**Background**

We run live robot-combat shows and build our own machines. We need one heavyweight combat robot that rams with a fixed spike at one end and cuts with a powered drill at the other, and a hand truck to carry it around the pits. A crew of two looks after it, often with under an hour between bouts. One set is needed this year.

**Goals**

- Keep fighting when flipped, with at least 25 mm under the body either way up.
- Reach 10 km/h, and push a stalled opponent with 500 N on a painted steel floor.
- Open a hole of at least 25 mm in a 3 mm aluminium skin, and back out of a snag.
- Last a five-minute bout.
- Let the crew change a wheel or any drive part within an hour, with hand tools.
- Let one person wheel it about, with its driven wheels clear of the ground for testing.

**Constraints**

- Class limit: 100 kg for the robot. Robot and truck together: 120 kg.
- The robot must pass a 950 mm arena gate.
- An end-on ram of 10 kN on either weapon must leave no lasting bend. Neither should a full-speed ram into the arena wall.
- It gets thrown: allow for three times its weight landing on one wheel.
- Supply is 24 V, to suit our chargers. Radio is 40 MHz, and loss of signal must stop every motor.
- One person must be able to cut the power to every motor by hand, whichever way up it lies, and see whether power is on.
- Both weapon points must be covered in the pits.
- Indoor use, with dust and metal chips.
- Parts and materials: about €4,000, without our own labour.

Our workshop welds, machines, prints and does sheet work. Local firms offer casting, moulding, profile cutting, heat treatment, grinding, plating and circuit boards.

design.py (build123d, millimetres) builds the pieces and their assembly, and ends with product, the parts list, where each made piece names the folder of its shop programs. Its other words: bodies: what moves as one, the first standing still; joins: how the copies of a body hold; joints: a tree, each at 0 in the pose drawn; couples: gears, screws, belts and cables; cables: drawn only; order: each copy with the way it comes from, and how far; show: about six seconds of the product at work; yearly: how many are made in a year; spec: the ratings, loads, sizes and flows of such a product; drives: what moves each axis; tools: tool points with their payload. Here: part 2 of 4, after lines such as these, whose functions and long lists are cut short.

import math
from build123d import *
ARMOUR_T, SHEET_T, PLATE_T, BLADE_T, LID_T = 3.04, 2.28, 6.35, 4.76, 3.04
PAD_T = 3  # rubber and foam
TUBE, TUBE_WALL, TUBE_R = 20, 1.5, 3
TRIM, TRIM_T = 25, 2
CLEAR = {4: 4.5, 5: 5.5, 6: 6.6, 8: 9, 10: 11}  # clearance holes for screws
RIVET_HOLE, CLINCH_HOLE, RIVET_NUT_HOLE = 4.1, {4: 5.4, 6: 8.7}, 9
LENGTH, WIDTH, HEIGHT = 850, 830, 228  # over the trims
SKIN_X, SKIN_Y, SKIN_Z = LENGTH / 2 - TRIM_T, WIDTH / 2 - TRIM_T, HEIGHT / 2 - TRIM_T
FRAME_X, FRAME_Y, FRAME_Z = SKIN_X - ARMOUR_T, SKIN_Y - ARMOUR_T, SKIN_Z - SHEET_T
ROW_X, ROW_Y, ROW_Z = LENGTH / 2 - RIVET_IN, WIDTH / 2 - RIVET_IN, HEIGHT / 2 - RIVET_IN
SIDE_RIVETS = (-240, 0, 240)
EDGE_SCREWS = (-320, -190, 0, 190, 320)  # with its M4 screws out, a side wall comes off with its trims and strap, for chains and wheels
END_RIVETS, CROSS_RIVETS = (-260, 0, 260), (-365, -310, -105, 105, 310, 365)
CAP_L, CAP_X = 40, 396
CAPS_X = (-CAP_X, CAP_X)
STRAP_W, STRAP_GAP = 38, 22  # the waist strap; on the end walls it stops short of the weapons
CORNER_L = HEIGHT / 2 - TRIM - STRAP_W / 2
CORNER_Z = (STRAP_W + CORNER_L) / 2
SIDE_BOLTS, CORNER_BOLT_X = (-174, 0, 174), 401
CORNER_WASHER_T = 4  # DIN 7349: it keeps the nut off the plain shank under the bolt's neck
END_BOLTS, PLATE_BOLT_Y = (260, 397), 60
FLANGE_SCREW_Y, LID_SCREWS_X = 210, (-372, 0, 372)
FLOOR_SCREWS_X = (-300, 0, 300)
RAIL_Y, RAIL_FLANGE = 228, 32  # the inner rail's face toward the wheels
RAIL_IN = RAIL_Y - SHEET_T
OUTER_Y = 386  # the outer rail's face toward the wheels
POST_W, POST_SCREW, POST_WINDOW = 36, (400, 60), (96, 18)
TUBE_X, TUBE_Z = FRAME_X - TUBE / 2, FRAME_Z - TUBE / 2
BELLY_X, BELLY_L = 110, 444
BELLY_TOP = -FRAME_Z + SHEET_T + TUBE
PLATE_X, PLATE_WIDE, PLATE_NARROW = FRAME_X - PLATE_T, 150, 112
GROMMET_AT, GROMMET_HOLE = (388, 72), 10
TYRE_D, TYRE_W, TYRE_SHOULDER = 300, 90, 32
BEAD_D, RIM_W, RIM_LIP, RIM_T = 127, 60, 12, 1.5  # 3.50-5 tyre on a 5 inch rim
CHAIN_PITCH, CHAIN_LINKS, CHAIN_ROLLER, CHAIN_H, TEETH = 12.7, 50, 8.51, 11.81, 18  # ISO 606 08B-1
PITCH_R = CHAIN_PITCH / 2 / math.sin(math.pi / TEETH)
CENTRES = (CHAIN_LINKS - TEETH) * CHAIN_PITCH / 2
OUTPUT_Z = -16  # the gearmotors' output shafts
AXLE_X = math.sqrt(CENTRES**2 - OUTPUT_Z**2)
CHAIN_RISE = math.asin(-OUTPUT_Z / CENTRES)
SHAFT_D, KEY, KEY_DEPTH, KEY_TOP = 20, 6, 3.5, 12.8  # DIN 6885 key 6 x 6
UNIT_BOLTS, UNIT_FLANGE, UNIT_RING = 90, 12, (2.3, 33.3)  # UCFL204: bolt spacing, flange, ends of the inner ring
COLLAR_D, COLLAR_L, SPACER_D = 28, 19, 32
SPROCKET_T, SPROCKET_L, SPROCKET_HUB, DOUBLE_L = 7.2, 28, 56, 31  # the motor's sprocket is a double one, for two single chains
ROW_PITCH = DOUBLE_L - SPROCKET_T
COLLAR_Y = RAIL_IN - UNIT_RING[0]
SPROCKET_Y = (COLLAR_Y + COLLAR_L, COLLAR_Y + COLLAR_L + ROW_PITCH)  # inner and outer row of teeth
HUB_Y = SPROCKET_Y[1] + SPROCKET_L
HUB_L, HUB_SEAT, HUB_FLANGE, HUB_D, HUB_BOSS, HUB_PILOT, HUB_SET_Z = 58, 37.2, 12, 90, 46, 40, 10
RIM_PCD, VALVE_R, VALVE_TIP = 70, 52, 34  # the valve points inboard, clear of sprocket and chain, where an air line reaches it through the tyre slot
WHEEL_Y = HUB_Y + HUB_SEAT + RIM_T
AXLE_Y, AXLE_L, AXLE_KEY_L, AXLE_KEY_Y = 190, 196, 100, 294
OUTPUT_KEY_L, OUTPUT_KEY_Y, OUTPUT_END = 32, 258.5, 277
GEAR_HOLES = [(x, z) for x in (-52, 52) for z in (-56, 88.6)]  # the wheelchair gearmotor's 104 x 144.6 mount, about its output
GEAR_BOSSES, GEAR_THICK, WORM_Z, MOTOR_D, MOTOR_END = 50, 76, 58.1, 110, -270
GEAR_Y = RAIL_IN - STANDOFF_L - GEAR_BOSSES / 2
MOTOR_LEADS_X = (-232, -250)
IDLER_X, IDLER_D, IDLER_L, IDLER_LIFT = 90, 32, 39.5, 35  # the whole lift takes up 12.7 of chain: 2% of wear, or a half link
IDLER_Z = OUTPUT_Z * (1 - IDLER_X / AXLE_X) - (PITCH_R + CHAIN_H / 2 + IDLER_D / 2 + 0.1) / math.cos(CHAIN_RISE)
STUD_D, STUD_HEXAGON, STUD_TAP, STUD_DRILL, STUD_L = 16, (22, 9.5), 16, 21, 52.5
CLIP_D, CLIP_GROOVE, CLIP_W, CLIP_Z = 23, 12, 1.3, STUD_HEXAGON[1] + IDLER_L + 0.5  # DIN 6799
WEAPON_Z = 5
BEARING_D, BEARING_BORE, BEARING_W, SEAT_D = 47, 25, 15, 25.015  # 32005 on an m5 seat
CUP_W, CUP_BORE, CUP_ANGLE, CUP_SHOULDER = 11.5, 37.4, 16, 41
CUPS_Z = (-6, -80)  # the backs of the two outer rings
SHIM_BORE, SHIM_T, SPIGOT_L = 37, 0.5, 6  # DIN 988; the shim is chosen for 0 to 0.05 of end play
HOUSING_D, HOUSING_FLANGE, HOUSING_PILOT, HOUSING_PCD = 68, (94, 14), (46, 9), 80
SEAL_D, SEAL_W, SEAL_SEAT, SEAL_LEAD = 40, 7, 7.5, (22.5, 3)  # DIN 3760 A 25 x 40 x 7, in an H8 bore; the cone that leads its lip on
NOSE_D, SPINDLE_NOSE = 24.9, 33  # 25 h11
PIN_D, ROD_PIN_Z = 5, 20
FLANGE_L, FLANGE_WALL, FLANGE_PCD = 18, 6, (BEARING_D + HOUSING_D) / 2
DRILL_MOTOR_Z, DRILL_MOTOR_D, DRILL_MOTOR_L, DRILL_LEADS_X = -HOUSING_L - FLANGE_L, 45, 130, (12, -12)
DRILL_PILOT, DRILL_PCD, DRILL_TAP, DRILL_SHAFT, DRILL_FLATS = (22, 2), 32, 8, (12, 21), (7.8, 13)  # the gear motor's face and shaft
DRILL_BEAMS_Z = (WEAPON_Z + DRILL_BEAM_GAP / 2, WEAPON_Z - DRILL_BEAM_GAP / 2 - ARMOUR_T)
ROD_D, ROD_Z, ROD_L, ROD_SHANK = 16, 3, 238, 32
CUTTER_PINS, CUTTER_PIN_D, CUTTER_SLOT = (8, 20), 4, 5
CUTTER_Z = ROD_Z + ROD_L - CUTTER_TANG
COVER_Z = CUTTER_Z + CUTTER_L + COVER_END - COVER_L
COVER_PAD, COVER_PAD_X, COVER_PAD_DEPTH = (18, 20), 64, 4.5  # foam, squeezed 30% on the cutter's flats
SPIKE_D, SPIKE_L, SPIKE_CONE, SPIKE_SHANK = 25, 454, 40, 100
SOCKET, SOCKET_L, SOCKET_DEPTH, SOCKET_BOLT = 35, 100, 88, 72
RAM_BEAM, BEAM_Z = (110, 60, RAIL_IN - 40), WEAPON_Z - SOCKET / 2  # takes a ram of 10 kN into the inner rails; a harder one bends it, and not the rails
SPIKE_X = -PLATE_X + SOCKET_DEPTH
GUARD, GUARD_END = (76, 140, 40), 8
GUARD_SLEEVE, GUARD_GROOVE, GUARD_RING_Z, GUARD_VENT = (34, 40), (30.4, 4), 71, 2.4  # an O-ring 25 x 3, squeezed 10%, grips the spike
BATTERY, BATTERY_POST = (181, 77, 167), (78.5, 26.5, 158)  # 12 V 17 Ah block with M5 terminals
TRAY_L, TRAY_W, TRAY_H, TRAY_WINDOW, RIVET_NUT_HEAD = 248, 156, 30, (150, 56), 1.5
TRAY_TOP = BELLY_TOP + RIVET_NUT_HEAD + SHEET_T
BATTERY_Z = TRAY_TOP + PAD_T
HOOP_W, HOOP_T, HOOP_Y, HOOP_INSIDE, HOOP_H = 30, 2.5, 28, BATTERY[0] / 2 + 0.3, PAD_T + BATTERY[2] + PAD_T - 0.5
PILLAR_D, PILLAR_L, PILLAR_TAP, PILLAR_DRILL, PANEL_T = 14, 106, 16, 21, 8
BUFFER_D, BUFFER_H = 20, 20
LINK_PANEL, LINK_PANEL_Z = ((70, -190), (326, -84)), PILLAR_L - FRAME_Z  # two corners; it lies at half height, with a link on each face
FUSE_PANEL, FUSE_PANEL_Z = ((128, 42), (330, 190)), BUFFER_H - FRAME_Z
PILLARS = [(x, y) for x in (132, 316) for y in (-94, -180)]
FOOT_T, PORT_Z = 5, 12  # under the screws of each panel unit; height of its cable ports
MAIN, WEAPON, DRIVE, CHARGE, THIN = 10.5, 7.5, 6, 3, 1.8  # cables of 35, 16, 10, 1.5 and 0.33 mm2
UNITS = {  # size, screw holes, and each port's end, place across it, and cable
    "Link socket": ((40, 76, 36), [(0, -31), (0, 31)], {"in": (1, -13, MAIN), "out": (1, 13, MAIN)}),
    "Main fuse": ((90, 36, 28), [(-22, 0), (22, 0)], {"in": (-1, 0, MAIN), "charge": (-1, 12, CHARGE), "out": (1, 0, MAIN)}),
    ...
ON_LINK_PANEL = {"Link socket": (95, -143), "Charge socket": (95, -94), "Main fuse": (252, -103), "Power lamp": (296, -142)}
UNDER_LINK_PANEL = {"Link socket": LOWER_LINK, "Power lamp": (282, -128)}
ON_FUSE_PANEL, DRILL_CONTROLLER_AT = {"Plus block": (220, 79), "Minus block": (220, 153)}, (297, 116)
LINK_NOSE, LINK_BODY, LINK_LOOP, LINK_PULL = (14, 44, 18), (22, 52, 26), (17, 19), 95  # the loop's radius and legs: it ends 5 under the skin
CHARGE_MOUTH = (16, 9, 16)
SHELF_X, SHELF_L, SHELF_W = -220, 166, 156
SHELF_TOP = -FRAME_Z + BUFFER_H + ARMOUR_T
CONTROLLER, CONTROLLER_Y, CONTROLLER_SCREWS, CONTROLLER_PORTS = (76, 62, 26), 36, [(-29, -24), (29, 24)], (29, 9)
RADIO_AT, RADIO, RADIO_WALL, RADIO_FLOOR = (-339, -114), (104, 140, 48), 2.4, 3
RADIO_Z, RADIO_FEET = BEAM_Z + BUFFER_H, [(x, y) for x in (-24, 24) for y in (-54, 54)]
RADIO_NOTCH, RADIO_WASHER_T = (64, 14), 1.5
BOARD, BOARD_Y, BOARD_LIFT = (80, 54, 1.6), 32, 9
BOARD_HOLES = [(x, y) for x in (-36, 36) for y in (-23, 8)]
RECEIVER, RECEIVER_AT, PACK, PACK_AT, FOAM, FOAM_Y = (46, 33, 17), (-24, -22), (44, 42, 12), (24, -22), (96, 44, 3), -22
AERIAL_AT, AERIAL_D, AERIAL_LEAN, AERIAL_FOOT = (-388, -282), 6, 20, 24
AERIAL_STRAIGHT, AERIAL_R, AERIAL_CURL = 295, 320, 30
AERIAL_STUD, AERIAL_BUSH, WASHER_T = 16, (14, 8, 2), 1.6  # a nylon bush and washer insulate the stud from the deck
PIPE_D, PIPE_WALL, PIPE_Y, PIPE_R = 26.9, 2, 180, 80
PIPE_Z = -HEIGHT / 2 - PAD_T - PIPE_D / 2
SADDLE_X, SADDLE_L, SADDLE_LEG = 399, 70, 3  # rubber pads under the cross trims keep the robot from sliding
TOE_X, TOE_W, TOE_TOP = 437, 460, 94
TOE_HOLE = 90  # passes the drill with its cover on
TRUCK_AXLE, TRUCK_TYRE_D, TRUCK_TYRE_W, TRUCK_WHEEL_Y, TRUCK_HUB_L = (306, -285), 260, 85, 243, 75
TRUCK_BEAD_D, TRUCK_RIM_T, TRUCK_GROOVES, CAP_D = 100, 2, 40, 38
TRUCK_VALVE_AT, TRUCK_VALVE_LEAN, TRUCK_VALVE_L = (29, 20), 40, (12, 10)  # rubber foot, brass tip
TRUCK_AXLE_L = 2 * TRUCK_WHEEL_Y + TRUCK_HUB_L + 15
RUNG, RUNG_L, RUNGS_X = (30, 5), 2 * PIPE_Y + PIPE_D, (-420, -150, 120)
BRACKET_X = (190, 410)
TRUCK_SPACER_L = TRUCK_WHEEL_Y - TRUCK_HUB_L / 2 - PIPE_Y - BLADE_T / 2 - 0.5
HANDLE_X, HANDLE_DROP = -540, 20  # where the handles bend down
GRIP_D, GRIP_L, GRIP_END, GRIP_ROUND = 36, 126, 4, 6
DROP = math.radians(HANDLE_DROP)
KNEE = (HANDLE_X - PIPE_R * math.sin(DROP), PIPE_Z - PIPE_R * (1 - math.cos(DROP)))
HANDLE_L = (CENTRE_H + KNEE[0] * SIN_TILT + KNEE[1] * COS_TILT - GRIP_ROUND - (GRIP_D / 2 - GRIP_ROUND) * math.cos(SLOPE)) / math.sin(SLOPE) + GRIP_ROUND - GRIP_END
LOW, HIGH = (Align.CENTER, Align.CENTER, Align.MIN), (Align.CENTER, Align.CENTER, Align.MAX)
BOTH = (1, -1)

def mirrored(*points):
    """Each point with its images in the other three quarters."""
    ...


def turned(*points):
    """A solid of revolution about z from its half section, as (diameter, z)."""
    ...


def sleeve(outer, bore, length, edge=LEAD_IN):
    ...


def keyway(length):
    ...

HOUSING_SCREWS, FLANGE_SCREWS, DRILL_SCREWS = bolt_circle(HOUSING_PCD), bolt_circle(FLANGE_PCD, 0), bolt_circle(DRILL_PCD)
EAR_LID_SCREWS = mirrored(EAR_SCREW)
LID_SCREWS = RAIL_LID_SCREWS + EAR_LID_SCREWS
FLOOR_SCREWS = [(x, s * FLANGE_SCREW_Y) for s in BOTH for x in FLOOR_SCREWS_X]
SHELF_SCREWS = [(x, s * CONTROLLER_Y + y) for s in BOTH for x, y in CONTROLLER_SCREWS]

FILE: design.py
def make_mixer_board():
    with BuildPart() as board:
        with BuildSketch():
            Rectangle(*BOARD[:2])
            with Locations(*BOARD_HOLES):
                Circle(3.2 / 2, mode=Mode.SUBTRACT)
        extrude(amount=BOARD[2])
    return board.part


# ---- Pit truck

def make_truck_pipe():
    """From the toe plate, at the origin, back to the handle."""
    with BuildPart() as pipe:
        with BuildLine(Plane.XZ):
            straight = Line((0, 0), (HANDLE_X - TOE_X, 0))
            bend = JernArc((HANDLE_X - TOE_X, 0), (-1, 0), PIPE_R, HANDLE_DROP)
            PolarLine((KNEE[0] - TOE_X, KNEE[1] - PIPE_Z), HANDLE_L, 180 + HANDLE_DROP)
        with BuildSketch(Plane.YZ):
            Circle(PIPE_D / 2)
            Circle(PIPE_D / 2 - PIPE_WALL, mode=Mode.SUBTRACT)
        sweep()
    return pipe.part


def make_truck_rung():
    with BuildPart() as rung:
        Box(RUNG_L, *RUNG)
    return rung.part


def make_truck_pad():
    """A saddle on top of the pipe, whose axis is x."""
    with BuildPart() as saddle:
        with BuildSketch(Plane.YZ):
            for radius, mode in ((PIPE_D / 2 + PAD_T, Mode.ADD), (PIPE_D / 2, Mode.SUBTRACT)):
                with Locations((0, -PIPE_D / 2)):
                    SlotCenterToCenter(PIPE_D, 2 * radius, rotation=90, mode=mode)
            with Locations((0, -SADDLE_LEG)):
                Rectangle(2 * PIPE_D, 2 * PIPE_D, align=(Align.CENTER, Align.MAX), mode=Mode.SUBTRACT)
        extrude(amount=SADDLE_L / 2, both=True)
    return saddle.part


def make_toe_plate():
    foot, heel = PIPE_Z - PIPE_D / 2 - 2, PIPE_Y + PIPE_D / 2 + 2
    half = [(heel, foot), (TOE_W / 2, -HEIGHT / 2), (TOE_W / 2, TOE_TOP)]
    with BuildPart() as plate:
        with BuildSketch() as outline:
            Polygon(*half, *[(-x, y) for x, y in half[::-1]], align=None)
            fillet(outline.vertices().group_by(Axis.Y)[-1], 20)
            with Locations((0, WEAPON_Z)):
                Circle(TOE_HOLE / 2, mode=Mode.SUBTRACT)
        extrude(amount=BLADE_T)
    return plate.part


def make_truck_bracket():
    top, (x, z) = PIPE_Z - PIPE_D / 2, TRUCK_AXLE
    with BuildPart() as bracket:
        with BuildSketch() as outline:
            Polygon((BRACKET_X[0] - x, top - z), (-22, -22), (22, -22), (BRACKET_X[1] - x, top - z), align=None)
            fillet(outline.vertices().group_by(Axis.Y)[0], 20)
            Circle(SHAFT_D / 2 + 0.2, mode=Mode.SUBTRACT)
            with Locations((0, 84)):
                Circle(36, mode=Mode.SUBTRACT)
        extrude(amount=BLADE_T)
    return bracket.part


def make_truck_axle():
    with BuildPart() as axle:
        Cylinder(SHAFT_D / 2, TRUCK_AXLE_L)
        chamfer(axle.edges().filter_by(GeomType.CIRCLE), 1)
    return axle.part


def make_truck_spacer():
    return sleeve(COLLAR_D, SHAFT_D + 0.5, TRUCK_SPACER_L)


# ---- Bought: wheels, chains and bearings

def tyre_section(outer, bead, width, shoulder, inset=0):
    with BuildSketch() as section:
        with Locations(((outer + bead) / 4, 0)):
            Rectangle((outer - bead) / 2 - 2 * inset, width - 2 * inset)
        fillet(section.vertices().group_by(Axis.X)[0], 38 - inset)
        fillet(section.vertices().group_by(Axis.X)[-1], shoulder - inset)
    return section.sketch


def carcass(outer, bead, width, shoulder):
    rib = Vector(shoulder - 0.4, 0).rotate(Axis.Z, 72) + Vector(outer / 2 - shoulder, width / 2 - shoulder)
    with BuildPart() as tyre:
        with BuildSketch(Plane.XZ):
            add(tyre_section(outer, bead, width, shoulder))
            with Locations((rib.X, rib.Y), (rib.X, -rib.Y)):
                Circle(1.2)  # a moulded rib runs round each wall
            with Locations((bead / 2, 0)):
                Rectangle(16, RIM_W, align=(Align.MIN, Align.CENTER))  # beads
                Rectangle(20, RIM_W - 20, mode=Mode.SUBTRACT)
            add(tyre_section(outer, bead, width, shoulder, 8), mode=Mode.SUBTRACT)
            with Locations((0, RIM_W), (0, -RIM_W)):
                Rectangle(bead + 2 * RIM_LIP + 1, RIM_W, mode=Mode.SUBTRACT)  # room for the rim's flanges
        revolve(axis=Axis.Z)
    return tyre.part


def make_drive_tyre():
    """Five rows of staggered blocks on the crown, and plain walls."""
    crown, blocks = TYRE_D / 2, 48
    with BuildPart() as tyre:
        add(carcass(TYRE_D, BEAD_D, TYRE_W, TYRE_SHOULDER))
        with BuildSketch(Plane.XZ):
            with Locations(*[(crown, z) for z in (-21, -7, 7, 21)]):
                Rectangle(11, 3.5)
        revolve(axis=Axis.Z, mode=Mode.SUBTRACT)
        rows = [(0, 0, 0, 14, 0), *[(s * 14, 0, 0, 14, 1) for s in BOTH], *[(s * 30, 5.5, s * 30, 20, 0) for s in BOTH]]  # middle, drop, slant, width, stagger
        for z, drop, slant, width, stagger in rows:
            with PolarLocations(crown - drop, blocks, stagger * 180 / blocks):
                with Locations(Location((0, 0, z), (0, -slant, 0))):
                    Box(8, 4, width, mode=Mode.SUBTRACT)
    return tyre.part


def make_drive_tube():
    with BuildPart() as tube:
        with BuildSketch(Plane.XZ):
            add(tyre_section(TYRE_D, BEAD_D, TYRE_W, TYRE_SHOULDER, 8.1))
            add(tyre_section(TYRE_D, BEAD_D, TYRE_W, TYRE_SHOULDER, 9.5), mode=Mode.SUBTRACT)
        revolve(axis=Axis.Z)
        with Locations(Location((-BEAD_D / 2 - 9.5, 0, -5), (0, 90, 0))):
            Cylinder(3, 6, align=LOW)
    return tube.part


def rim_section(bead, wall, web, bore):
    """A rim turned from its half section: bead seat, flanges and web."""
    edge, well, lip = RIM_W / 2 + wall, bead - 2 * wall, bead + 2 * RIM_LIP
    half = [(bead, RIM_W / 2), (lip, RIM_W / 2), (lip, edge), (well, edge), (well, web / 2), (bore, web / 2)]
    return turned(*half, *[(d, -z) for d, z in half[::-1]])


def make_drive_rim():
    with BuildPart() as rim:
        add(rim_section(BEAD_D, RIM_T, 2 * RIM_T, HUB_PILOT))
        with PolarLocations(RIM_PCD / 2, 4, 45):
            Cylinder(CLEAR[8] / 2, 2 * RIM_T, mode=Mode.SUBTRACT)
        with Locations(Location((RIM_T / 2 - BEAD_D / 2, 0, -16), (0, 90, 0))):
            Cylinder(4, BEAD_D / 2 - VALVE_R + 2, align=LOW)  # the bent valve
        with Locations((-VALVE_R, 0, -11)):
            Cylinder(3.5, VALVE_TIP - 11, align=HIGH)
    return rim.part


def make_truck_tyre():
    """Diamond tread: two sets of crossing grooves."""
    sizes = TRUCK_TYRE_D, TRUCK_BEAD_D, TRUCK_TYRE_W, 38
    with BuildPart(mode=Mode.PRIVATE) as skin:
        with BuildSketch(Plane.XZ):
            add(tyre_section(*sizes, -1))
            add(tyre_section(*sizes, 3), mode=Mode.SUBTRACT)
            Rectangle(TRUCK_TYRE_D - 36, 2 * TRUCK_TYRE_W, mode=Mode.SUBTRACT)
        revolve(axis=Axis.Z)
    with BuildPart() as tyre:
        add(carcass(*sizes))
        for s in BOTH:
            groove = skin.part & Location((TRUCK_TYRE_D / 2, 0, 0), (45 * s, 0, 0)) * Solid.make_box(80, 2.5, 140, Plane((-60, -1.25, -70)))
            with PolarLocations(0, TRUCK_GROOVES):
                add(groove, mode=Mode.SUBTRACT)
    return tyre.part


def make_truck_rim():
    with BuildPart() as rim:
        add(rim_section(TRUCK_BEAD_D, TRUCK_RIM_T, 24, SHAFT_D + 0.3))
        add(sleeve(40, SHAFT_D + 0.3, TRUCK_HUB_L).moved(Pos(0, 0, -TRUCK_HUB_L / 2)))
        with PolarLocations(34, 8, 22.5):
            Box(30, 2.5, 44)  # ribs
        for s in BOTH:
            with Locations((0, 0, s * (RIM_W / 2 + TRUCK_RIM_T))):
                Torus(TRUCK_BEAD_D / 2 + RIM_LIP - 5, 1.9)  # rolled lip
    return rim.part


TRUCK_VALVE = Location((TRUCK_VALVE_AT[0], 0, TRUCK_VALVE_AT[1]), (0, TRUCK_VALVE_LEAN, 0))


def make_truck_valve():
    with BuildPart() as stem:
        with Locations(Location((TRUCK_VALVE_AT[0], 0, TRUCK_VALVE_AT[1]), (0, 90, 0))):
            Sphere(4.5)
            Cylinder(3, TRUCK_BEAD_D / 2 - TRUCK_RIM_T - TRUCK_VALVE_AT[0] - 0.1, align=LOW)
        with Locations(TRUCK_VALVE):
            Cylinder(3.5, TRUCK_VALVE_L[0], align=LOW)
    return stem.part


def make_valve_tip():
    with BuildPart() as tip:
        Cylinder(3.8, TRUCK_VALVE_L[1], align=LOW)
        chamfer(tip.edges().filter_by(GeomType.CIRCLE).sort_by(Axis.Z)[-1], 0.8)
    return tip.part


def make_axle_cap():
    with BuildPart() as cap:
        with BuildSketch(Plane.XZ):
            with BuildLine():
                Polyline((0, 9), (SHAFT_D / 2 - 0.045, 9), (SHAFT_D / 2 - 0.045, 0), (CAP_D / 2, 0), (CAP_D / 2, 5))
                RadiusArc((CAP_D / 2, 5), (0, 14), -25)
                Line((0, 14), (0, 9))
            make_face()
        revolve(axis=Axis.Z)
    return cap.part


def make_truck_grip():
    """Along z from its closed end; the knuckle guard lies at +x."""
    with BuildPart() as grip:
        with BuildSketch(Plane.XZ):
            with Locations((23, GRIP_L / 2)):
                RectangleRounded(46, GRIP_L, 11)
                RectangleRounded(12, GRIP_L - 24, 5, mode=Mode.SUBTRACT)
        extrude(amount=9, both=True)
        fillet(grip.faces().sort_by(Axis.Y)[0].outer_wire().edges() + grip.faces().sort_by(Axis.Y)[-1].outer_wire().edges(), 4)
        with BuildSketch(Plane.XZ) as section:
            Rectangle(GRIP_D / 2, GRIP_L, align=Align.MIN)
            fillet(section.vertices().group_by(Axis.X)[-1].sort_by(Axis.Y)[0], GRIP_ROUND)
        revolve(axis=Axis.Z)
        with Locations((0, 0, GRIP_END)):
            Cylinder(PIPE_D / 2 - 0.2, GRIP_L, align=LOW, mode=Mode.SUBTRACT)  # stretched over the pipe
    return grip.part


def make_bearing_unit():  # UCFL204
    with BuildPart() as housing:
        with BuildSketch():
            Circle(30)
            with Locations((-UNIT_BOLTS / 2, 0), (UNIT_BOLTS / 2, 0)):
                Circle(11.5)
            Polygon(*[(a * x, b * y) for a, b, x, y in ((1, 1, 49.7, 10.4), (1, 1, 12.3, 27.3), (-1, 1, 12.3, 27.3), (-1, 1, 49.7, 10.4), (-1, -1, 49.7, 10.4), (-1, -1, 12.3, 27.3), (1, -1, 12.3, 27.3), (1, -1, 49.7, 10.4))], align=None)
        extrude(amount=UNIT_FLANGE)
        Cylinder(28, 25.5, align=LOW)
        with Locations(Pos(0, 0, 19.5) * Rot(0, 0, -50) * Rot(0, 90, 0)):
            Cylinder(3, 36, align=LOW)  # grease nipple
        add(turned((0, 0), (47, 0), (47, 6.5), (28.3, 6.5), (28.3, 23.5), (47, 23.5), (47, 25.5), (0, 25.5)), mode=Mode.SUBTRACT)
        with Locations((-UNIT_BOLTS / 2, 0), (UNIT_BOLTS / 2, 0)):
            Cylinder(6, UNIT_FLANGE, align=LOW, mode=Mode.SUBTRACT)
    return housing.part


def make_bearing_insert():  # the unit's inner ring
    with BuildPart() as ring:
        with Locations((0, 0, UNIT_RING[0])):
            add(sleeve(28.2, SHAFT_D, UNIT_RING[1] - UNIT_RING[0]))
        with Locations(*[Rot(0, 0, angle) * Pos(0, 0, GRUB_Z) * Rot(0, 90, 0) for angle in GRUB_ANGLES]):
            Cylinder(3, 15, align=LOW, mode=Mode.SUBTRACT)
    return ring.part


GRUB_Z, GRUB_ANGLES, SPROCKET_SET_Z = 29, (0, 120), 17.6


def sprocket(length, rows, set_z):
    """z = 0 is the toothed face; a tooth gap and the keyway point along +x."""
    seat, tip = 0.505 * CHAIN_ROLLER, 39
    with BuildSketch(mode=Mode.PRIVATE) as gap:
        with Locations((PITCH_R, 0)):
            Circle(seat)
        Polygon((PITCH_R - 1.4, -seat + 0.25), (tip + 1, -seat - 1.9), (tip + 1, seat + 1.9), (PITCH_R - 1.4, seat - 0.25), align=None)
    with BuildPart() as wheel:
        with Locations(*[(0, 0, z) for z in rows]):
            add(turned((0, 0), (2 * tip - 12, 0), (2 * tip, 1.6), (2 * tip, SPROCKET_T - 1.6), (2 * tip - 12, SPROCKET_T), (0, SPROCKET_T)))
        with BuildSketch():
            with PolarLocations(0, TEETH):
                add(gap.sketch)
        extrude(amount=length, mode=Mode.SUBTRACT)
        Cylinder(SPROCKET_HUB / 2, length, align=LOW)
        Cylinder(SHAFT_D / 2 + 0.02, length, align=LOW, mode=Mode.SUBTRACT)
        add(keyway(length), mode=Mode.SUBTRACT)
        with Locations(Location((0, 0, set_z), (0, 90, 0))):
            Cylinder(3, SPROCKET_HUB, align=LOW, mode=Mode.SUBTRACT)
    return wheel.part


def make_sprocket():
    return sprocket(SPROCKET_L, [0], SPROCKET_SET_Z)


def make_motor_sprocket():
    return sprocket(DOUBLE_L, [0, ROW_PITCH], DOUBLE_L / 2)


def raceway(z):
    """Its diameter in a 32005, whose outer ring has its back on z = 0."""
    return CUP_BORE + 2 * z * math.tan(math.radians(CUP_ANGLE))


def make_spindle_bearing_outer_ring():
    return turned((raceway(0), 0), (BEARING_D - 1.2, 0), (BEARING_D, 0.6), (BEARING_D, CUP_W), (raceway(CUP_W), CUP_W))


def make_spindle_bearing_inner_ring():
    return turned((BEARING_BORE, 0), (31, 0), (31, 1.5), (raceway(1.5) - 0.08, 1.5), (raceway(CUP_W) - 0.08, CUP_W), (42, 13.5), (36, 13.5), (36, BEARING_W),
                  (BEARING_BORE + 1.2, BEARING_W), (BEARING_BORE, BEARING_W - 0.6))


def make_shaft_seal():  # z = 0 is its air side; the lip and its spring are drawn as they sit on the spindle
    return turned((28, 0), (SEAL_D - 1, 0), (SEAL_D, 0.7), (SEAL_D, SEAL_W - 0.7), (SEAL_D - 1, SEAL_W), (SEAL_D - 4, SEAL_W), (SEAL_D - 4, 2), (29, 2),
                  (29, 4), (30.5, 4.6), (30, 6.6), (28, 6.6), (NOSE_D, 5), (28, 2))


def make_chain():
    """In place round the motor's sprocket, at the origin, and the wheel's, along x."""
    run, wrap, pins = CENTRES / CHAIN_PITCH, TEETH / 2, []
    for k in range(CHAIN_LINKS):
        s = (k + CHAIN_RISE * TEETH / (2 * math.pi)) % (CHAIN_LINKS / 2)
        pin = Vector(s * CHAIN_PITCH, PITCH_R) if s < run else Vector(CENTRES, 0) + Vector(0, PITCH_R).rotate(Axis.Z, (run - s) * 180 / wrap)
        pins.append(pin if k < CHAIN_LINKS / 2 else Vector(CENTRES, 0) - pin)
    links = [Location((p + q) / 2, (0, 0, math.degrees(math.atan2(q.Y - p.Y, q.X - p.X)))) for p, q in zip(pins, pins[1:] + pins[:1])]
    with BuildPart() as chain:
        for plates, z, thick in ((links[::2], 3.9, 1.7), (links[1::2], 5.8, 1.5)):
            with BuildSketch(Plane.XY.offset(z), Plane.XY.offset(-z - thick)):
                with Locations(*plates):
                    SlotCenterToCenter(CHAIN_PITCH, CHAIN_H)
            extrude(amount=thick)
        with Locations(*pins):
            add(turned((0, -8.5), (4.45, -8.5), (4.45, -4), (CHAIN_ROLLER, -4), (CHAIN_ROLLER, 4), (4.45, 4), (4.45, 8.5), (0, 8.5)))
    return chain.part


# ---- Bought: motors and electrics

def make_gearmotor():
    """Wheelchair motor with a worm stage; the output is the z axis, y is up, and the shaft can leave either side."""
    with BuildPart() as case:
        Cylinder(59, 62)
        fillet(case.edges().filter_by(GeomType.CIRCLE), 6)
        Cylinder(26, GEAR_THICK)
        with Locations(Location((0, WORM_Z, 0), (0, 90, 0))):
            Cylinder(23, 123)  # worm
        with Locations((0, 16.3, 0)):
            Box(104, 144.6, 10)  # webs
        with Locations(*GEAR_HOLES):
            Cylinder(9, GEAR_BOSSES)
        with Locations(Location((0, WORM_Z, 0), (0, 90, 0))):
            add(turned((0, -61.5), (MOTOR_D - 14, -61.5), (MOTOR_D, -72), (MOTOR_D, -214), (MOTOR_D - 3, -214), (MOTOR_D - 3, -219), (MOTOR_D, -219), (MOTOR_D, MOTOR_END + 5), (MOTOR_D - 10, MOTOR_END), (0, MOTOR_END)))
        with Locations(*[(x, WORM_Z - MOTOR_D / 2, 0) for x in MOTOR_LEADS_X]):
            Cylinder(6, 8, rotation=(90, 0, 0))  # lead glands
        with Locations(*GEAR_HOLES):
            Cylinder(8.5 / 2, GEAR_BOSSES, mode=Mode.SUBTRACT)
        Cylinder(SHAFT_D / 2 + 0.05, GEAR_THICK, mode=Mode.SUBTRACT)
        Cylinder(45.1, 24.2, mode=Mode.SUBTRACT)
    return case.part


def make_gearmotor_shaft():
    with BuildPart() as shaft:
        with Locations((0, 0, -GEAR_THICK / 2)):
            Cylinder(SHAFT_D / 2, OUTPUT_END - GEAR_Y + GEAR_THICK / 2, align=LOW)
        chamfer(shaft.edges().filter_by(GeomType.CIRCLE), 1)
        Cylinder(45, 24)  # worm wheel
        with BuildSketch(Plane((SHAFT_D / 2, 0, OUTPUT_KEY_Y - GEAR_Y), x_dir=(0, 0, 1), z_dir=(1, 0, 0))):
            SlotOverall(OUTPUT_KEY_L, KEY)
        extrude(amount=-KEY_DEPTH, mode=Mode.SUBTRACT)
    return shaft.part


def make_drill_motor():
    """z = 0 is the planetary gearbox's front face."""
    d, end, (pilot, pilot_l), bore = DRILL_MOTOR_D, -DRILL_MOTOR_L, DRILL_PILOT, DRILL_SHAFT[0] + 0.1
    with BuildPart() as motor:
        add(turned((bore, pilot_l), (pilot - 0.04, pilot_l), (pilot - 0.04, 0), (d - 1, 0), (d, -0.5), (d, -56), (d - 4, -56), (d - 4, -62), (d, -62), (d, end + 12), (d - 3, end + 12), (d - 3, end), (0, end),
                   (0, -20.1), (24.1, -20.1), (24.1, -13.9), (bore, -13.9)))
        with Locations(*DRILL_SCREWS):
            Cylinder(4 / 2, DRILL_TAP, align=HIGH, mode=Mode.SUBTRACT)  # M4
        with Locations(*[(x, 0, end) for x in DRILL_LEADS_X]):
            Cylinder(5.5, 10, align=HIGH)  # sleeved terminals
        with Locations((0, 0, end + 22)):
            with PolarLocations(d / 2, 4, 45):
                Box(4, 10, 7, mode=Mode.SUBTRACT)  # vents
    return motor.part


def make_drill_motor_shaft():
    (d, tip), (flats, flats_l) = DRILL_SHAFT, DRILL_FLATS
    with BuildPart() as shaft:
        add(turned((0, -20), (24, -20), (24, -14), (d, -14), (d, tip - 1), (d - 2, tip), (0, tip)))
        with Locations(*[(s * (flats + d) / 2, 0, tip) for s in BOTH]):
            Box(d, d, flats_l, align=HIGH, mode=Mode.SUBTRACT)
    return shaft.part


def make_battery():
    x, y, z = BATTERY_POST
    with BuildPart() as battery:
        Box(*BATTERY, align=LOW)
        fillet(battery.edges().filter_by(Axis.Z), 3)
        with Locations((-x, y, z - 3), (x, y, z - 3)):
            Box(24, 24, 20, align=LOW, mode=Mode.SUBTRACT)
            Cylinder(6, 3, align=LOW)
        with Locations((-x, y, z), (x, y, z)):
            Cylinder(2.5, 10, align=HIGH, mode=Mode.SUBTRACT)
    return battery.part


LUG_MOUTH, LUG_BARREL = (31, 2.4), 18


def make_cable_lug():
    with BuildPart() as lug:
        with BuildSketch():
            with Locations((4.5, 0)):
                SlotOverall(24, 15)
            Circle(5.3 / 2, mode=Mode.SUBTRACT)
        extrude(amount=1.5)
        with Locations(Location((LUG_MOUTH[0], 0, LUG_MOUTH[1]), (0, -90, 0))):
            Cylinder(MAIN / 2 + 1, LUG_BARREL, align=LOW)
            Cylinder(MAIN / 2 + 0.1, LUG_BARREL - 4, align=LOW, mode=Mode.SUBTRACT)
    return lug.part


def panel_unit(name):
    """An insulated body on a screwed foot, with clamp terminals in its ends."""
    (long, wide, high), screws, ports = UNITS[name]
    with BuildPart() as unit:
        Box(long, wide, high, align=LOW)
        fillet(unit.edges().filter_by(Axis.Z), 2)
        with Locations(*screws):
            Cylinder(CLEAR[4] / 2, FOOT_T, align=LOW, mode=Mode.SUBTRACT)
        with Locations(*[(x, y, FOOT_T) for x, y in screws]):
            Cylinder(4.2, high, align=LOW, mode=Mode.SUBTRACT)
        for end, y, cable in ports.values():
            with Locations((end * long / 2, y, PORT_Z)):
                Cylinder(cable / 2 + 0.5, 6, rotation=(0, 90, 0), mode=Mode.SUBTRACT)
            with Locations((end * (long / 2 - 3.5), y, high)):
                Cylinder(1.8, 4, mode=Mode.SUBTRACT)  # the terminals' screws lie sunk
    return unit.part


def make_link_socket():
    with BuildPart() as socket:
        add(panel_unit("Link socket"))
        with Locations((0, 0, UNITS["Link socket"][0][2])):
            Box(LINK_NOSE[0] + 0.3, LINK_NOSE[1] + 0.3, LINK_NOSE[2], align=HIGH, mode=Mode.SUBTRACT)
    return socket.part


def make_link():
    """The plug with its loop of cable; z = 0 is the socket's mouth."""
    (radius, leg), top = LINK_LOOP, LINK_BODY[2]
    with BuildPart() as link:
        Box(*LINK_NOSE, align=HIGH)
        Box(*LINK_BODY, align=LOW)
        with BuildLine(Plane.YZ):
            Line((radius, top), (radius, top + leg))
            ThreePointArc((radius, top + leg), (0, top + leg + radius), (-radius, top + leg))
            Line((-radius, top + leg), (-radius, top))
        with BuildSketch(Plane((0, radius, top))):
            Circle(MAIN / 2)
        sweep()
    return link.part


def make_charge_socket():
    with BuildPart() as socket:
        add(panel_unit("Charge socket"))
        with BuildSketch(Plane.XY.offset(UNITS["Charge socket"][0][2])) as mouth:
            Rectangle(*CHARGE_MOUTH[:2])
            chamfer(mouth.vertices().group_by(Axis.X)[0], 3)  # the plug goes in one way only
        extrude(amount=-CHARGE_MOUTH[2], mode=Mode.SUBTRACT)
    return socket.part


def make_main_fuse():
    with BuildPart() as fuse:
        add(panel_unit("Main fuse"))
        with Locations((0, 0, UNITS["Main fuse"][0][2])):
            Box(30, 20, 4, align=LOW)  # the fuse's body, under its window
    return fuse.part


def make_plus_block():
    with BuildPart() as block:
        add(panel_unit("Plus block"))
        with Locations((0, 0, UNITS["Plus block"][0][2])):
            with GridLocations(16, 14, 2, 2):
                Box(14, 12, 4, align=LOW)  # a fuse for each controller, and one for mixer and lamps
    return block.part


def make_power_lamp():
    with BuildPart() as lamp:
        add(panel_unit("Power lamp"))
        with Locations((0, 0, UNITS["Power lamp"][0][2])):
            Cylinder(6, 14, align=LOW)
        fillet(lamp.edges().group_by(Axis.Z)[-1], 5)
    return lamp.part


SIGNAL_AT = (0, -26)


def make_controller():
    long, wide, high = CONTROLLER
    with BuildPart() as controller:
        Box(long, wide, high, align=LOW)
        fillet(controller.edges().filter_by(Axis.Z), 3)
        with Locations((0, 0, high)):
            Box(40, 40, 10, align=LOW)  # fan
        with BuildSketch(Plane.XY.offset(high + 10)):
            Circle(18.5)
            Circle(9, mode=Mode.SUBTRACT)
            with PolarLocations(14, 7):
                Rectangle(14, 2, rotation=30, mode=Mode.SUBTRACT)
        extrude(amount=-8, mode=Mode.SUBTRACT)
        with Locations(*[(x, y, high) for x, y in mirrored(CONTROLLER_PORTS)]):
            Cylinder(WEAPON / 2 + 0.5, 6, mode=Mode.SUBTRACT)  # battery terminals at +x, motor terminals at -x
        with Locations((*SIGNAL_AT, high)):
            Box(9, 4, 6, mode=Mode.SUBTRACT)
        with Locations(*CONTROLLER_SCREWS):
            Cylinder(CLEAR[4] / 2, FOOT_T, align=LOW, mode=Mode.SUBTRACT)
        with Locations(*[(x, y, FOOT_T) for x, y in CONTROLLER_SCREWS]):
            Cylinder(4.2, high, align=LOW, mode=Mode.SUBTRACT)
    return controller.part


def make_fan_filter():
    with BuildPart() as screen:
        Box(40, 40, 4, align=LOW)
        Cylinder(18.5, 1, align=LOW, mode=Mode.SUBTRACT)  # clears the fan's blades
    return screen.part


def make_buffer():
    return turned((0, 6.5), (6, 6.5), (6, 0), (BUFFER_D, 0), (BUFFER_D, BUFFER_H), (6, BUFFER_H), (6, BUFFER_H - 6.5), (0, BUFFER_H - 6.5))


def make_receiver():
    with BuildPart() as receiver:
        Box(*RECEIVER, align=LOW)
        fillet(receiver.edges().filter_by(Axis.Z), 2)
        with Locations((6, 10, RECEIVER[2])):
            Box(26, 8, 4, mode=Mode.SUBTRACT)  # servo and battery sockets
    return receiver.part


def make_receiver_pack():
    with BuildPart() as pack:
        Box(*PACK, align=LOW)
        fillet(pack.edges().filter_by(Axis.X), 4)
    return pack.part


def make_toggle_switch():
    with BuildPart() as switch:
        with Locations((0, 0, -3)):
            Box(13, 8, 10, align=HIGH)
            Cylinder(3, 8, align=LOW)
        with Locations((-4.5, 0, -13), (0, 0, -13), (4.5, 0, -13)):
            Box(1, 0.8, 5, align=HIGH)
        Cylinder(1.5, 14.7, align=LOW)
    return switch.part


def make_charge_jack():
    return turned((0, 2), (2.1, 2), (2.1, -7), (5.7, -7), (5.7, 2), (10, 2), (10, 0), (8, 0), (8, -8), (6.5, -8), (6.5, -13), (0, -13))


def make_lead_gland():
    """A block of foam whose slit grips the leads where they leave the radio box."""
    with BuildPart() as gland:
        Box(RADIO_NOTCH[0], 6, RADIO_NOTCH[1])
        Box(RADIO_NOTCH[0] - 8, 6, 1.7, mode=Mode.SUBTRACT)
    return gland.part


def make_guard_ring():
    with BuildPart() as ring:
        Torus((SPIKE_D + 3) / 2, 3 / 2)
    return ring.part


def make_grommet():
    lip = SHEET_T + 1.5
    return turned((6, -1.5), (12.6, -1.5), (12.6, 0), (GROMMET_HOLE, 0), (GROMMET_HOLE, SHEET_T), (12.6, SHEET_T), (12.6, lip), (6, lip))


def make_aerial_bush():
    flange, shoulder, shoulder_l = AERIAL_BUSH
    return turned((6.2, -shoulder_l), (shoulder, -shoulder_l), (shoulder, 0), (flange, 0), (flange, WASHER_T), (6.2, WASHER_T))


def make_aerial_foot():
    with BuildPart() as foot:
        Cylinder(3, AERIAL_STUD, align=HIGH)
        with BuildSketch():
            RegularPolygon(6, 6, major_radius=False)
        extrude(amount=4)
        with Locations(Location((0, 0, 2), (0, AERIAL_LEAN, 0))):
            Cylinder(4, AERIAL_FOOT, align=LOW)
        Cylinder(1.2, AERIAL_STUD, align=HIGH, mode=Mode.SUBTRACT)
    return foot.part


def make_aerial_whip():
    with BuildPart() as whip:
        with BuildLine(Plane.XZ):
            Line((0, 0), (0, AERIAL_STRAIGHT))
            JernArc((0, AERIAL_STRAIGHT), (0, 1), AERIAL_R, -AERIAL_CURL)
        with BuildSketch():
            Circle(AERIAL_D / 2)
        sweep()
    return whip.part


# ---- Bought: fasteners

FLATS = {5: 8, 6: 10, 8: 13, 10: 16}


def hexagon(flats, height):
    with BuildPart() as prism:
        with BuildSketch():
            RegularPolygon(flats / 2, 6, major_radius=False)
        extrude(amount=height)
    return prism.part


def shank(d, length):
    return turned((0, -length), (d - 1.2, -length), (d, 0.6 - length), (d, 0), (0, 0))


def hex_bolt(d, length):  # ISO 4017
    with BuildPart() as bolt:
        add(shank(d, length))
        add(hexagon(FLATS[d], {5: 3.5, 8: 5.3, 10: 6.4}[d]))
    return bolt.part


def socket_screw(d, length, head, key, depth):
    with BuildPart() as screw:
        add(shank(d, length))
        if head:
            add(turned((0, 0), *head, (0, head[-1][1])))
        with Locations((0, 0, (head[-1][1] if head else 0) - depth)):
            add(hexagon(key, depth), mode=Mode.SUBTRACT)
    return screw.part


def cap_screw(d, length):  # ISO 4762
    head = {4: 7, 5: 8.5, 6: 10}[d]
    return socket_screw(d, length, [(head, 0), (head, 0.9 * d), (head - 0.2 * d, d)], {4: 3, 5: 4, 6: 5}[d], 0.55 * d)


def button_screw(length, d=6):  # ISO 7380
    head = {4: [(7.6, 0), (7.6, 0.3), (6.9, 0.9), (5.4, 1.6), (3.2, 2.2)], 6: [(10.5, 0), (10.5, 0.5), (9.5, 1.3), (7.6, 2.4), (5, 3.3)]}[d]
    return socket_screw(d, length, head, {4: 2.5, 6: 4}[d], 0.35 * d)


def set_screw(length):  # ISO 4026 M6
    return socket_screw(6, length, None, 3, 2.5)


def dog_screw():  # ISO 4028 M6 x 8
    with BuildPart() as screw:
        add(set_screw(5))
        Cylinder(4 / 2, 8, align=HIGH)
        with Locations((0, 0, -2.5)):
            add(hexagon(3, 2.5), mode=Mode.SUBTRACT)
    return screw.part


def tapping_screw():
    with BuildPart() as screw:
        add(turned((0, -9.5), (0.6, -9.5), (2.9, -7.2), (2.9, 0), (5.5, 0), (5.5, 1.4), (3.6, 2.4), (0, 2.4)))
        with Locations((0, 0, 2.4), Location((0, 0, 2.4), (0, 0, 90))):
            Box(3, 0.7, 3, mode=Mode.SUBTRACT)
    return screw.part


def carriage_bolt(d, length):  # DIN 603
    head, rise, neck = {6: (16, 3.5, 4), 10: (24, 5, 6)}[d]
    with BuildPart() as bolt:
        with BuildSketch(Plane.XZ):
            with BuildLine():
                Polyline((0, rise), (0, 0), (head / 2, 0))
                RadiusArc((head / 2, 0), (0, rise), -(head**2 / 4 + rise**2) / (2 * rise))
            make_face()
        revolve(axis=Axis.Z)
        Box(d, d, neck, align=HIGH)
        add(shank(d, length))
    return bolt.part


def nut(d):  # ISO 7040
    height, top = {6: (5.2, 7), 8: (6.8, 9.2), 10: (8.4, 11.4)}[d]
    with BuildPart() as body:
        add(hexagon(FLATS[d], height))
        with Locations((0, 0, height)):
            Cone(0.47 * FLATS[d], 0.4 * FLATS[d], top - height, align=LOW)
        Cylinder(d / 2, top, align=LOW, mode=Mode.SUBTRACT)
    return body.part


def panel_nut(d, flats, height):
    with BuildPart() as body:
        add(hexagon(flats, height))
        Cylinder(d / 2, height, align=LOW, mode=Mode.SUBTRACT)
    return body.part


def clinch_nut(d):
    body, height = {4: (7.9, 2), 6: (11, 4)}[d]
    return turned((d, -0.9), (CLINCH_HOLE[d], -0.9), (CLINCH_HOLE[d], 0), (body, 0), (body, height), (d, height))


def rivet_nut():
    return turned((7.2, RIVET_NUT_HEAD), (7.2, -7.5), (6, -7.5), (6, -14), (8.9, -14), (8.9, 0), (13, 0), (13, RIVET_NUT_HEAD))


def blind_rivet(grip):
    return turned((0, 0.5), (2.4, 0.5), (2.4, 1.7), (5.4, 1.4), (8.4, 0.6), (8.4, 0), (4, 0), (4, -grip), (5.8, -grip - 0.4), (5.8, -grip - 2), (4.3, -grip - 4), (0, -grip - 4))


def spring_pin(d, length):
    with BuildPart() as pin:
        with Locations((0, 0, -length / 2)):
            add(sleeve(d, 0.6 * d, length, 0.3))
        with Locations((0, -d / 2, 0)):
            Box(0.12 * d, d, length, mode=Mode.SUBTRACT)
    return pin.part


def parallel_key(length):
    with BuildPart() as key:
        with BuildSketch():
            SlotOverall(length, KEY)
        extrude(amount=KEY)
    return key.part


def open_ring(outer, bore, thickness, mouth):
    with BuildPart() as ring:
        add(sleeve(outer, bore, thickness, 0))
        Box(outer, mouth, thickness, align=(Align.MIN, Align.CENTER, Align.MIN), mode=Mode.SUBTRACT)
    return ring.part


# ---- Where the copies lie in the robot's frame

X, Y, Z = Vector(1, 0, 0), Vector(0, 1, 0), Vector(0, 0, 1)


def at(x, y, z, axis=Z, across=None):
    """A piece's origin, the way its z points, and the way its x points."""
    return Location(Plane((x, y, z), x_dir=across or (X if abs(axis.Z) > 0.5 else Z), z_dir=axis))


def outward(x, y, z, s, across=Z):
    return at(x, s * y, z, s * Y, across)


def inward(x, y, z, s, across=Z):
    return at(x, s * y, z, -s * Y, across)

def on_drill(along, axis=X):
    return at(PLATE_X + along, 0, WEAPON_Z, axis)


def cap_place(f, s, u):
    return at(f * LENGTH / 2, s * (WIDTH / 2 + TRIM_T), u * (HEIGHT / 2 + TRIM_T), -u * Z if f * u == -s else -s * Y, -f * X)


def corner_place(f, s, z):
    return at(f * LENGTH / 2, s * WIDTH / 2, z, -s * Y if f == s else -f * X, Z)


def in_radio(x, y, z):
    return at(RADIO_AT[0] + x, RADIO_AT[1] + y, RADIO_Z + z)


WHEELS = {"left front": (1, 1), "left rear": (-1, 1), "right front": (1, -1), "right rear": (-1, -1)}
CORNERS = list(WHEELS.values())
EDGES = [(a, u) for u in BOTH for a in BOTH]
SHAFTS = [(f * AXLE_X, 0, s) for f, s in CORNERS] + [(0, OUTPUT_Z, s) for s in BOTH]  # four axles, two gearmotor outputs
ROW = {1: 0, -1: 1}  # the front chains run in the inner plane
UNIT_PLACES = [inward(x, RAIL_IN, z, s, X if z else Z) for x, z, s in SHAFTS] + [inward(f * AXLE_X, OUTER_Y, 0, s) for f, s in CORNERS]
INSERT_PLACES = [inward(x, RAIL_IN, z, s) * Rot(0, 0, -GRUB_ANGLES[1] / 2) for x, z, s in SHAFTS] + UNIT_PLACES[6:]
SPROCKETS = [outward(f * AXLE_X, SPROCKET_Y[ROW[f]], 0, s) for f, s in CORNERS]
MOTOR_SPROCKETS = [outward(0, SPROCKET_Y[0], OUTPUT_Z, s) for s in BOTH]
HUBS = [outward(f * AXLE_X, HUB_Y, 0, s) for f, s in CORNERS]
RIMS = [outward(f * AXLE_X, WHEEL_Y, 0, s) for f, s in CORNERS]
STUDS = [outward(f * IDLER_X, RAIL_Y, IDLER_Z, s, -Z) for f, s in CORNERS]
KEY_FLOOR = SHAFT_D / 2 - KEY_DEPTH
RADIAL, FLIP = Rot(0, 90, 0), Rot(180, 0, 0)
POSTS = [(f * BATTERY_POST[0], s * (BATTERY[1] / 2 + BATTERY_POST[1]), BATTERY_Z + BATTERY_POST[2]) for f, s in CORNERS]
HANDLE_WAY = Vector(math.cos(DROP), 0, math.sin(DROP))
GRIP_TIP = Vector(KNEE[0], 0, KNEE[1]) - HANDLE_WAY * (HANDLE_L + GRIP_END)
TRUCK_WHEELS = [outward(TRUCK_AXLE[0], TRUCK_WHEEL_Y, TRUCK_AXLE[1], s, X + 1.2 * Z) for s in BOTH]
FLANGE_IN = FRAME_Z - SHEET_T
LINK_PANEL_TOP, FUSE_PANEL_TOP = LINK_PANEL_Z + PANEL_T, FUSE_PANEL_Z + PANEL_T
PANEL_UNITS = [*[(name, at(x, y, LINK_PANEL_TOP)) for name, (x, y) in ON_LINK_PANEL.items()],
               *[(name, at(x, y, LINK_PANEL_Z, -Z, ports)) for (name, (x, y)), ports in zip(UNDER_LINK_PANEL.items(), (-X, X))],
               *[(name, at(x, y, FUSE_PANEL_TOP)) for name, (x, y) in ON_FUSE_PANEL.items()]]
CONTROLLERS = [*[at(SHELF_X, s * CONTROLLER_Y, SHELF_TOP) for s in BOTH], at(*DRILL_CONTROLLER_AT, FUSE_PANEL_TOP, Z, Y)]  # left, right, drill
CUPS = [on_drill(CUPS_Z[0], -X), on_drill(CUPS_Z[1])]
AERIAL_Z = SKIN_Z + WASHER_T

AT = {
    "Truck pipe": [at(TOE_X, s * PIPE_Y, PIPE_Z) for s in BOTH],
    "Truck rung": [at(x, 0, PIPE_Z - PIPE_D / 2 - RUNG[1] / 2, Z, Y) for x in RUNGS_X],
    "Truck pad": [at(f * SADDLE_X, s * PIPE_Y, PIPE_Z) for f, s in CORNERS],
    "Toe plate": [at(TOE_X, 0, 0, X, Y)],
    "Truck bracket": [at(TRUCK_AXLE[0], s * PIPE_Y + BLADE_T / 2, TRUCK_AXLE[1], -Y, X) for s in BOTH],
    "Truck axle": [at(TRUCK_AXLE[0], 0, TRUCK_AXLE[1], Y)],
    "Truck spacer": [outward(TRUCK_AXLE[0], PIPE_Y + BLADE_T / 2, TRUCK_AXLE[1], s) for s in BOTH],
    "Truck rim": TRUCK_WHEELS, "Truck tyre": TRUCK_WHEELS, "Truck valve": TRUCK_WHEELS,
    "Valve tip": [p * TRUCK_VALVE * Pos(0, 0, TRUCK_VALVE_L[0]) for p in TRUCK_WHEELS],
    "Axle cap": [p * Pos(0, 0, TRUCK_HUB_L / 2 + 0.4) for p in TRUCK_WHEELS],
    "Truck grip": [at(GRIP_TIP.X, s * PIPE_Y, GRIP_TIP.Z, HANDLE_WAY, HANDLE_WAY.cross(Y)) for s in BOTH],

    "Inner rail": [inward(0, RAIL_Y, 0, s, s * X) for s in BOTH],
    "Idler plate": [inward(f * IDLER_X, RAIL_IN, IDLER_Z + IDLER_LIFT / 2, s, X) for f, s in CORNERS],
    "Cross tube": [at(f * TUBE_X, 0, u * TUBE_Z, -u * Z, -f * u * Y) for f, u in EDGES],
    "Belly tube": [at(f * BELLY_X, 0, BELLY_TOP - TUBE / 2, Z, Y) for f in BOTH],
    "Corner post": [inward(f * FRAME_X, OUTER_Y, 0, s, f * X) for f, s in CORNERS],
    "Drill plate": [at(PLATE_X, 0, 0, X)],
    "Spike plate": [at(-PLATE_X, 0, 0, -X)],
    "Drill beam": [at(PLATE_X, 0, z, Z, -X) for z in DRILL_BEAMS_Z],
    "Spike socket": [at(-PLATE_X, 0, WEAPON_Z, X)],
    "Ram beam": [at(-PLATE_X, 0, BEAM_Z - BLADE_T)],
    "Gusset": [at(-PLATE_X, u * BLADE_T / 2, z, -u * Y, X) for u, z in zip(BOTH, (BEAM_Z + SOCKET, BEAM_Z - BLADE_T))],
    "Outer rail": [outward(0, OUTER_Y, 0, s, -s * X) for s in BOTH],
    "Rail screw": [outward(f * POST_SCREW[0], OUTER_Y + SHEET_T, u * POST_SCREW[1], s) for f, s in CORNERS for u in BOTH],
    "Rail nut": [at(x, s * FLANGE_SCREW_Y, u * FLANGE_IN, -u * Z) for s in BOTH for u, row in ((1, LID_SCREWS_X), (-1, FLOOR_SCREWS_X)) for x in row],
    "Edge nut": [at(x, s * ROW_Y, u * FLANGE_IN, -u * Z) for s in BOTH for u in BOTH for x in (*EDGE_SCREWS, *CAPS_X)],
    "Wall nut": [at(f * FRAME_X, s * ROW_Y, u * CORNER_Z, -f * X) for f in BOTH for s in BOTH for u in BOTH],
    "Shelf nut": [at(SHELF_X + x, y, SHELF_TOP - ARMOUR_T, -Z) for x, y in SHELF_SCREWS],
    "Deck nut": [at(x, y, FRAME_Z, -Z) for x, y in EAR_LID_SCREWS],
    "Rivet nut": [at(f * BELLY_X, s * HOOP_Y, BELLY_TOP) for f, s in CORNERS],

    "Bearing unit": UNIT_PLACES, "Bearing insert": INSERT_PLACES,
    "Grub screw": [p * Rot(0, 0, angle) * Pos(SHAFT_D / 2 + 5, 0, GRUB_Z) * RADIAL for p in INSERT_PLACES[:6] for angle in GRUB_ANGLES],
    "Dog screw": [p * Pos(SHAFT_D / 2 + 5, 0, GRUB_Z) * RADIAL for p in INSERT_PLACES[6:]],  # in the keyway: the ring turns with its axle, and still slides off with its rail
    "Inner bearing bolt": [p * Pos(k * UNIT_BOLTS / 2, 0, -SHEET_T) * FLIP for p in UNIT_PLACES[:6] for k in BOTH],
    "Inner bearing nut": [p * Pos(k * UNIT_BOLTS / 2, 0, UNIT_FLANGE) for p in UNIT_PLACES[:6] for k in BOTH],
    "Outer bearing bolt": [p * Pos(k * UNIT_BOLTS / 2, 0, UNIT_FLANGE) for p in UNIT_PLACES[6:] for k in BOTH],
    "Outer bearing nut": [p * Pos(k * UNIT_BOLTS / 2, 0, -SHEET_T) * FLIP for p in UNIT_PLACES[6:] for k in BOTH],
    "Gearmotor": [at(0, s * GEAR_Y, OUTPUT_Z, -Y, X) for s in BOTH],
    "Gearmotor shaft": [outward(0, GEAR_Y, OUTPUT_Z, s) for s in BOTH],
    "Motor standoff": [inward(x, RAIL_IN, OUTPUT_Z + z, s) for s in BOTH for x, z in GEAR_HOLES],
    "Motor bolt": [outward(x, RAIL_Y, OUTPUT_Z + z, s) for s in BOTH for x, z in GEAR_HOLES],
    "Motor nut": [inward(x, GEAR_Y - GEAR_BOSSES / 2, OUTPUT_Z + z, s) for s in BOTH for x, z in GEAR_HOLES],
    "Output key": [at(0, s * OUTPUT_KEY_Y, OUTPUT_Z + KEY_FLOOR, Z, Y) for s in BOTH],
    "Shaft collar": [outward(x, COLLAR_Y, z, s) for x, z, s in SHAFTS],
    "Sprocket": SPROCKETS, "Motor sprocket": MOTOR_SPROCKETS,
    "Sprocket screw": [p * Pos(KEY_FLOOR + KEY + 12, 0, z) * RADIAL for places, z in ((SPROCKETS, SPROCKET_SET_Z), (MOTOR_SPROCKETS, DOUBLE_L / 2)) for p in places],
    "Chain": [at(0, s * (SPROCKET_Y[ROW[f]] + SPROCKET_T / 2), OUTPUT_Z, -f * Y, Vector(f * AXLE_X, 0, -OUTPUT_Z)) for f, s in CORNERS],
    "Axle": [outward(f * AXLE_X, AXLE_Y, 0, s) for f, s in CORNERS],
    "Axle key": [at(f * AXLE_X, s * AXLE_KEY_Y, KEY_FLOOR, Z, Y) for f, s in CORNERS],
    "Axle spacer": [outward(f * AXLE_X, SPROCKET_Y[0] + SPROCKET_L * ROW[-f], 0, s) for f, s in CORNERS],
    "Wheel hub": HUBS,
    "Hub screw": [p * Pos(KEY_FLOOR + KEY + 10, 0, HUB_SET_Z) * RADIAL for p in HUBS],
    "Drive rim": RIMS, "Drive tyre": RIMS, "Drive tube": RIMS,
    "Rim bolt": [p * Rot(0, 0, 45 + 90 * k) * Pos(RIM_PCD / 2, 0, RIM_T) for p in RIMS for k in range(4)],
    "Idler stud": STUDS,
    "Idler roller": [p * Pos(0, 0, STUD_HEXAGON[1] + 0.25) for p in STUDS],
    "Idler clip": [p * Pos(0, 0, CLIP_Z) for p in STUDS],
    "Idler bolt": [p * Pos(0, 0, -SHEET_T - BLADE_T) * FLIP for p in STUDS],

    "Spindle housing": [on_drill(0)], "Spindle": [on_drill(0)],
    "Housing screw": [on_drill(-HOUSING_FLANGE[1]) * Pos(x, y) * FLIP for x, y in HOUSING_SCREWS],
    "Spindle bearing outer ring": CUPS, "Spindle bearing inner ring": CUPS,
    "Shim ring": [on_drill(CUPS_Z[1] - SHIM_T)],
    "Shaft seal": [on_drill(HOUSING_PILOT[1], -X)],
    "Drill motor": [on_drill(DRILL_MOTOR_Z)], "Drill motor shaft": [on_drill(DRILL_MOTOR_Z)], "Motor flange": [on_drill(DRILL_MOTOR_Z)],
    "Face screw": [on_drill(DRILL_MOTOR_Z + FLANGE_WALL) * Pos(x, y) for x, y in DRILL_SCREWS],
    "Flange screw": [on_drill(DRILL_MOTOR_Z) * Pos(x, y) * FLIP for x, y in FLANGE_SCREWS],
    "Spindle pin": [on_drill(ROD_PIN_Z, Z)],
    "Drill rod": [on_drill(ROD_Z)],
    "Cutter": [on_drill(CUTTER_Z, Z) * Pos(0, 0, -BLADE_T / 2)],
    "Cutter pin": [on_drill(CUTTER_Z + z, Z) for z in CUTTER_PINS],
    "Drill cover": [on_drill(COVER_Z, u * Z) for u in BOTH],
    "Cover pad": [on_drill(COVER_Z, u * Z) * Pos(COVER_PAD_X, 0, -COVER_PAD_DEPTH) for u in BOTH],
    "Spike": [at(SPIKE_X, 0, WEAPON_Z, -X)],
    "Spike bolt": [at(SOCKET_BOLT - PLATE_X, 0, WEAPON_Z + SOCKET / 2)],
    "Spike nut": [at(SOCKET_BOLT - PLATE_X, 0, BEAM_Z - BLADE_T, -Z)],
    "Spike guard": [at(SPIKE_X - SPIKE_L - GUARD_END, 0, WEAPON_Z, X)],
    "Guard ring": [at(SPIKE_X - SPIKE_L - GUARD_END + GUARD_RING_Z, 0, WEAPON_Z, X)],

    "Side armour": [outward(0, FRAME_Y, 0, s, X) for s in BOTH],
    "Side strap": [outward(0, SKIN_Y, 0, s, X) for s in BOTH],
    "Front armour": [at(FRAME_X, 0, 0, X, Y)],
    "Rear armour": [at(-FRAME_X, 0, 0, -X, -Y)],
    "End strap": [at(f * SKIN_X, 0, 0, f * X, s * Y) for f in BOTH for s in BOTH],
    "Strap bolt": [outward(x, SKIN_Y + ARMOUR_T, 0, s) for s in BOTH for x in SIDE_BOLTS] + [at(f * (SKIN_X + ARMOUR_T), s * y, 0, f * X) for f in BOTH for s in BOTH for y in END_BOLTS],
    "Strap nut": [inward(x, FRAME_Y, 0, s) for s in BOTH for x in SIDE_BOLTS] + [at(f * FRAME_X, s * y, 0, -f * X) for f in BOTH for s in BOTH for y in END_BOLTS],
    "Plate bolt": [at(f * (SKIN_X + ARMOUR_T), s * PLATE_BOLT_Y, 0, f * X) for f, s in CORNERS],
    "Plate nut": [at(f * PLATE_X, s * PLATE_BOLT_Y, 0, -f * X) for f, s in CORNERS],
    "Corner bolt": [outward(f * CORNER_BOLT_X, SKIN_Y + ARMOUR_T, 0, s) for f, s in CORNERS],
    "Corner washer": [inward(f * CORNER_BOLT_X, FRAME_Y, 0, s) for f, s in CORNERS],
    "Corner nut": [inward(f * CORNER_BOLT_X, FRAME_Y - CORNER_WASHER_T, 0, s) for f, s in CORNERS],
    "Floor": [at(0, 0, -SKIN_Z)],
    "Floor screw": [at(x, y, -SKIN_Z, -Z) for x, y in FLOOR_SCREWS],
    "Deck": [at(0, 0, FRAME_Z)],
    "Lid": [at(0, 0, SKIN_Z)],
    "Lid screw": [at(x, y, SKIN_Z + LID_T) for x, y in LID_SCREWS],
    "Long trim": [at(0, s * WIDTH / 2, u * HEIGHT / 2, -u * Z, s * u * X) for s, u in EDGES],
    "Cross trim": [at(f * LENGTH / 2, 0, u * HEIGHT / 2, -u * Z, -f * u * Y) for f, u in EDGES],
    "Corner trim": [corner_place(f, s, z) for f, s in CORNERS for z in (STRAP_W / 2, -STRAP_W / 2 - CORNER_L)],
    "Corner cap": [cap_place(f, s, u) for f, s in CORNERS for u in BOTH],
    "Armour rivet": [outward(x, WIDTH / 2, u * ROW_Z, s) for s, u in EDGES for x in SIDE_RIVETS] + [outward(f * ROW_X, WIDTH / 2, u * CORNER_Z, s) for f, s in CORNERS for u in BOTH],
    "Tube rivet": [at(f * ROW_X, y, u * HEIGHT / 2, u * Z) for f, u in EDGES for y in CROSS_RIVETS],
    "Wall rivet": [at(f * LENGTH / 2, y, u * ROW_Z, f * X) for f, u in EDGES for y in END_RIVETS],
    "Cap rivet": [outward(f * CAP_X, WIDTH / 2 + TRIM_T, u * ROW_Z, s) for f, s in CORNERS for u in BOTH],
    "Edge screw": [at(x, s * ROW_Y, u * HEIGHT / 2, u * Z) for s, u in EDGES for x in EDGE_SCREWS],
    "Corner screw": [at(f * LENGTH / 2, s * ROW_Y, u * CORNER_Z, f * X) for f, s in CORNERS for u in BOTH],
    "Cap screw": [at(f * CAP_X, s * ROW_Y, u * (HEIGHT / 2 + TRIM_T), u * Z) for f, s in CORNERS for u in BOTH],

    "Battery tray": [at(0, 0, TRAY_TOP - SHEET_T)],
    "Tray pad": [at(0, 0, TRAY_TOP)],
    "Battery": [at(0, s * BATTERY[1] / 2, BATTERY_Z, Z, s * X) for s in BOTH],
    "Battery strap": [at(0, s * HOOP_Y, TRAY_TOP) for s in BOTH],
    "Battery cover": [at(0, 0, BATTERY_Z + BATTERY[2])],
    "Battery screw": [at(f * BELLY_X, s * HOOP_Y, TRAY_TOP + HOOP_T) for f, s in CORNERS],
    "Cable lug": [at(x, y, z, Z, Vector(x, 0, 0)) for x, y, z in POSTS],
    "Terminal bolt": [at(x, y, z + 1.5) for x, y, z in POSTS],
    "Pillar": [at(x, y, -FRAME_Z) for x, y in PILLARS],
    "Pillar screw": [at(x, y, -SKIN_Z, -Z) for x, y in PILLARS],
    "Panel washer": [at(x, y, LINK_PANEL_TOP) for x, y in PILLARS],
    "Panel screw": [at(x, y, LINK_PANEL_TOP + WASHER_T) for x, y in PILLARS],
    "Link panel": [at(0, 0, LINK_PANEL_Z)], "Fuse panel": [at(0, 0, FUSE_PANEL_Z)],
    **{kind: [p for name, p in PANEL_UNITS if name == kind] for kind in UNITS},
    "Unit screw": [p * Pos(x, y, FOOT_T) for name, p in PANEL_UNITS for x, y in UNITS[name][1]] + [p * Pos(x, y, FOOT_T) for p in CONTROLLERS for x, y in CONTROLLER_SCREWS],
    "Link": [p * Pos(0, 0, UNITS[name][0][2]) for name, p in PANEL_UNITS if name == "Link socket"],
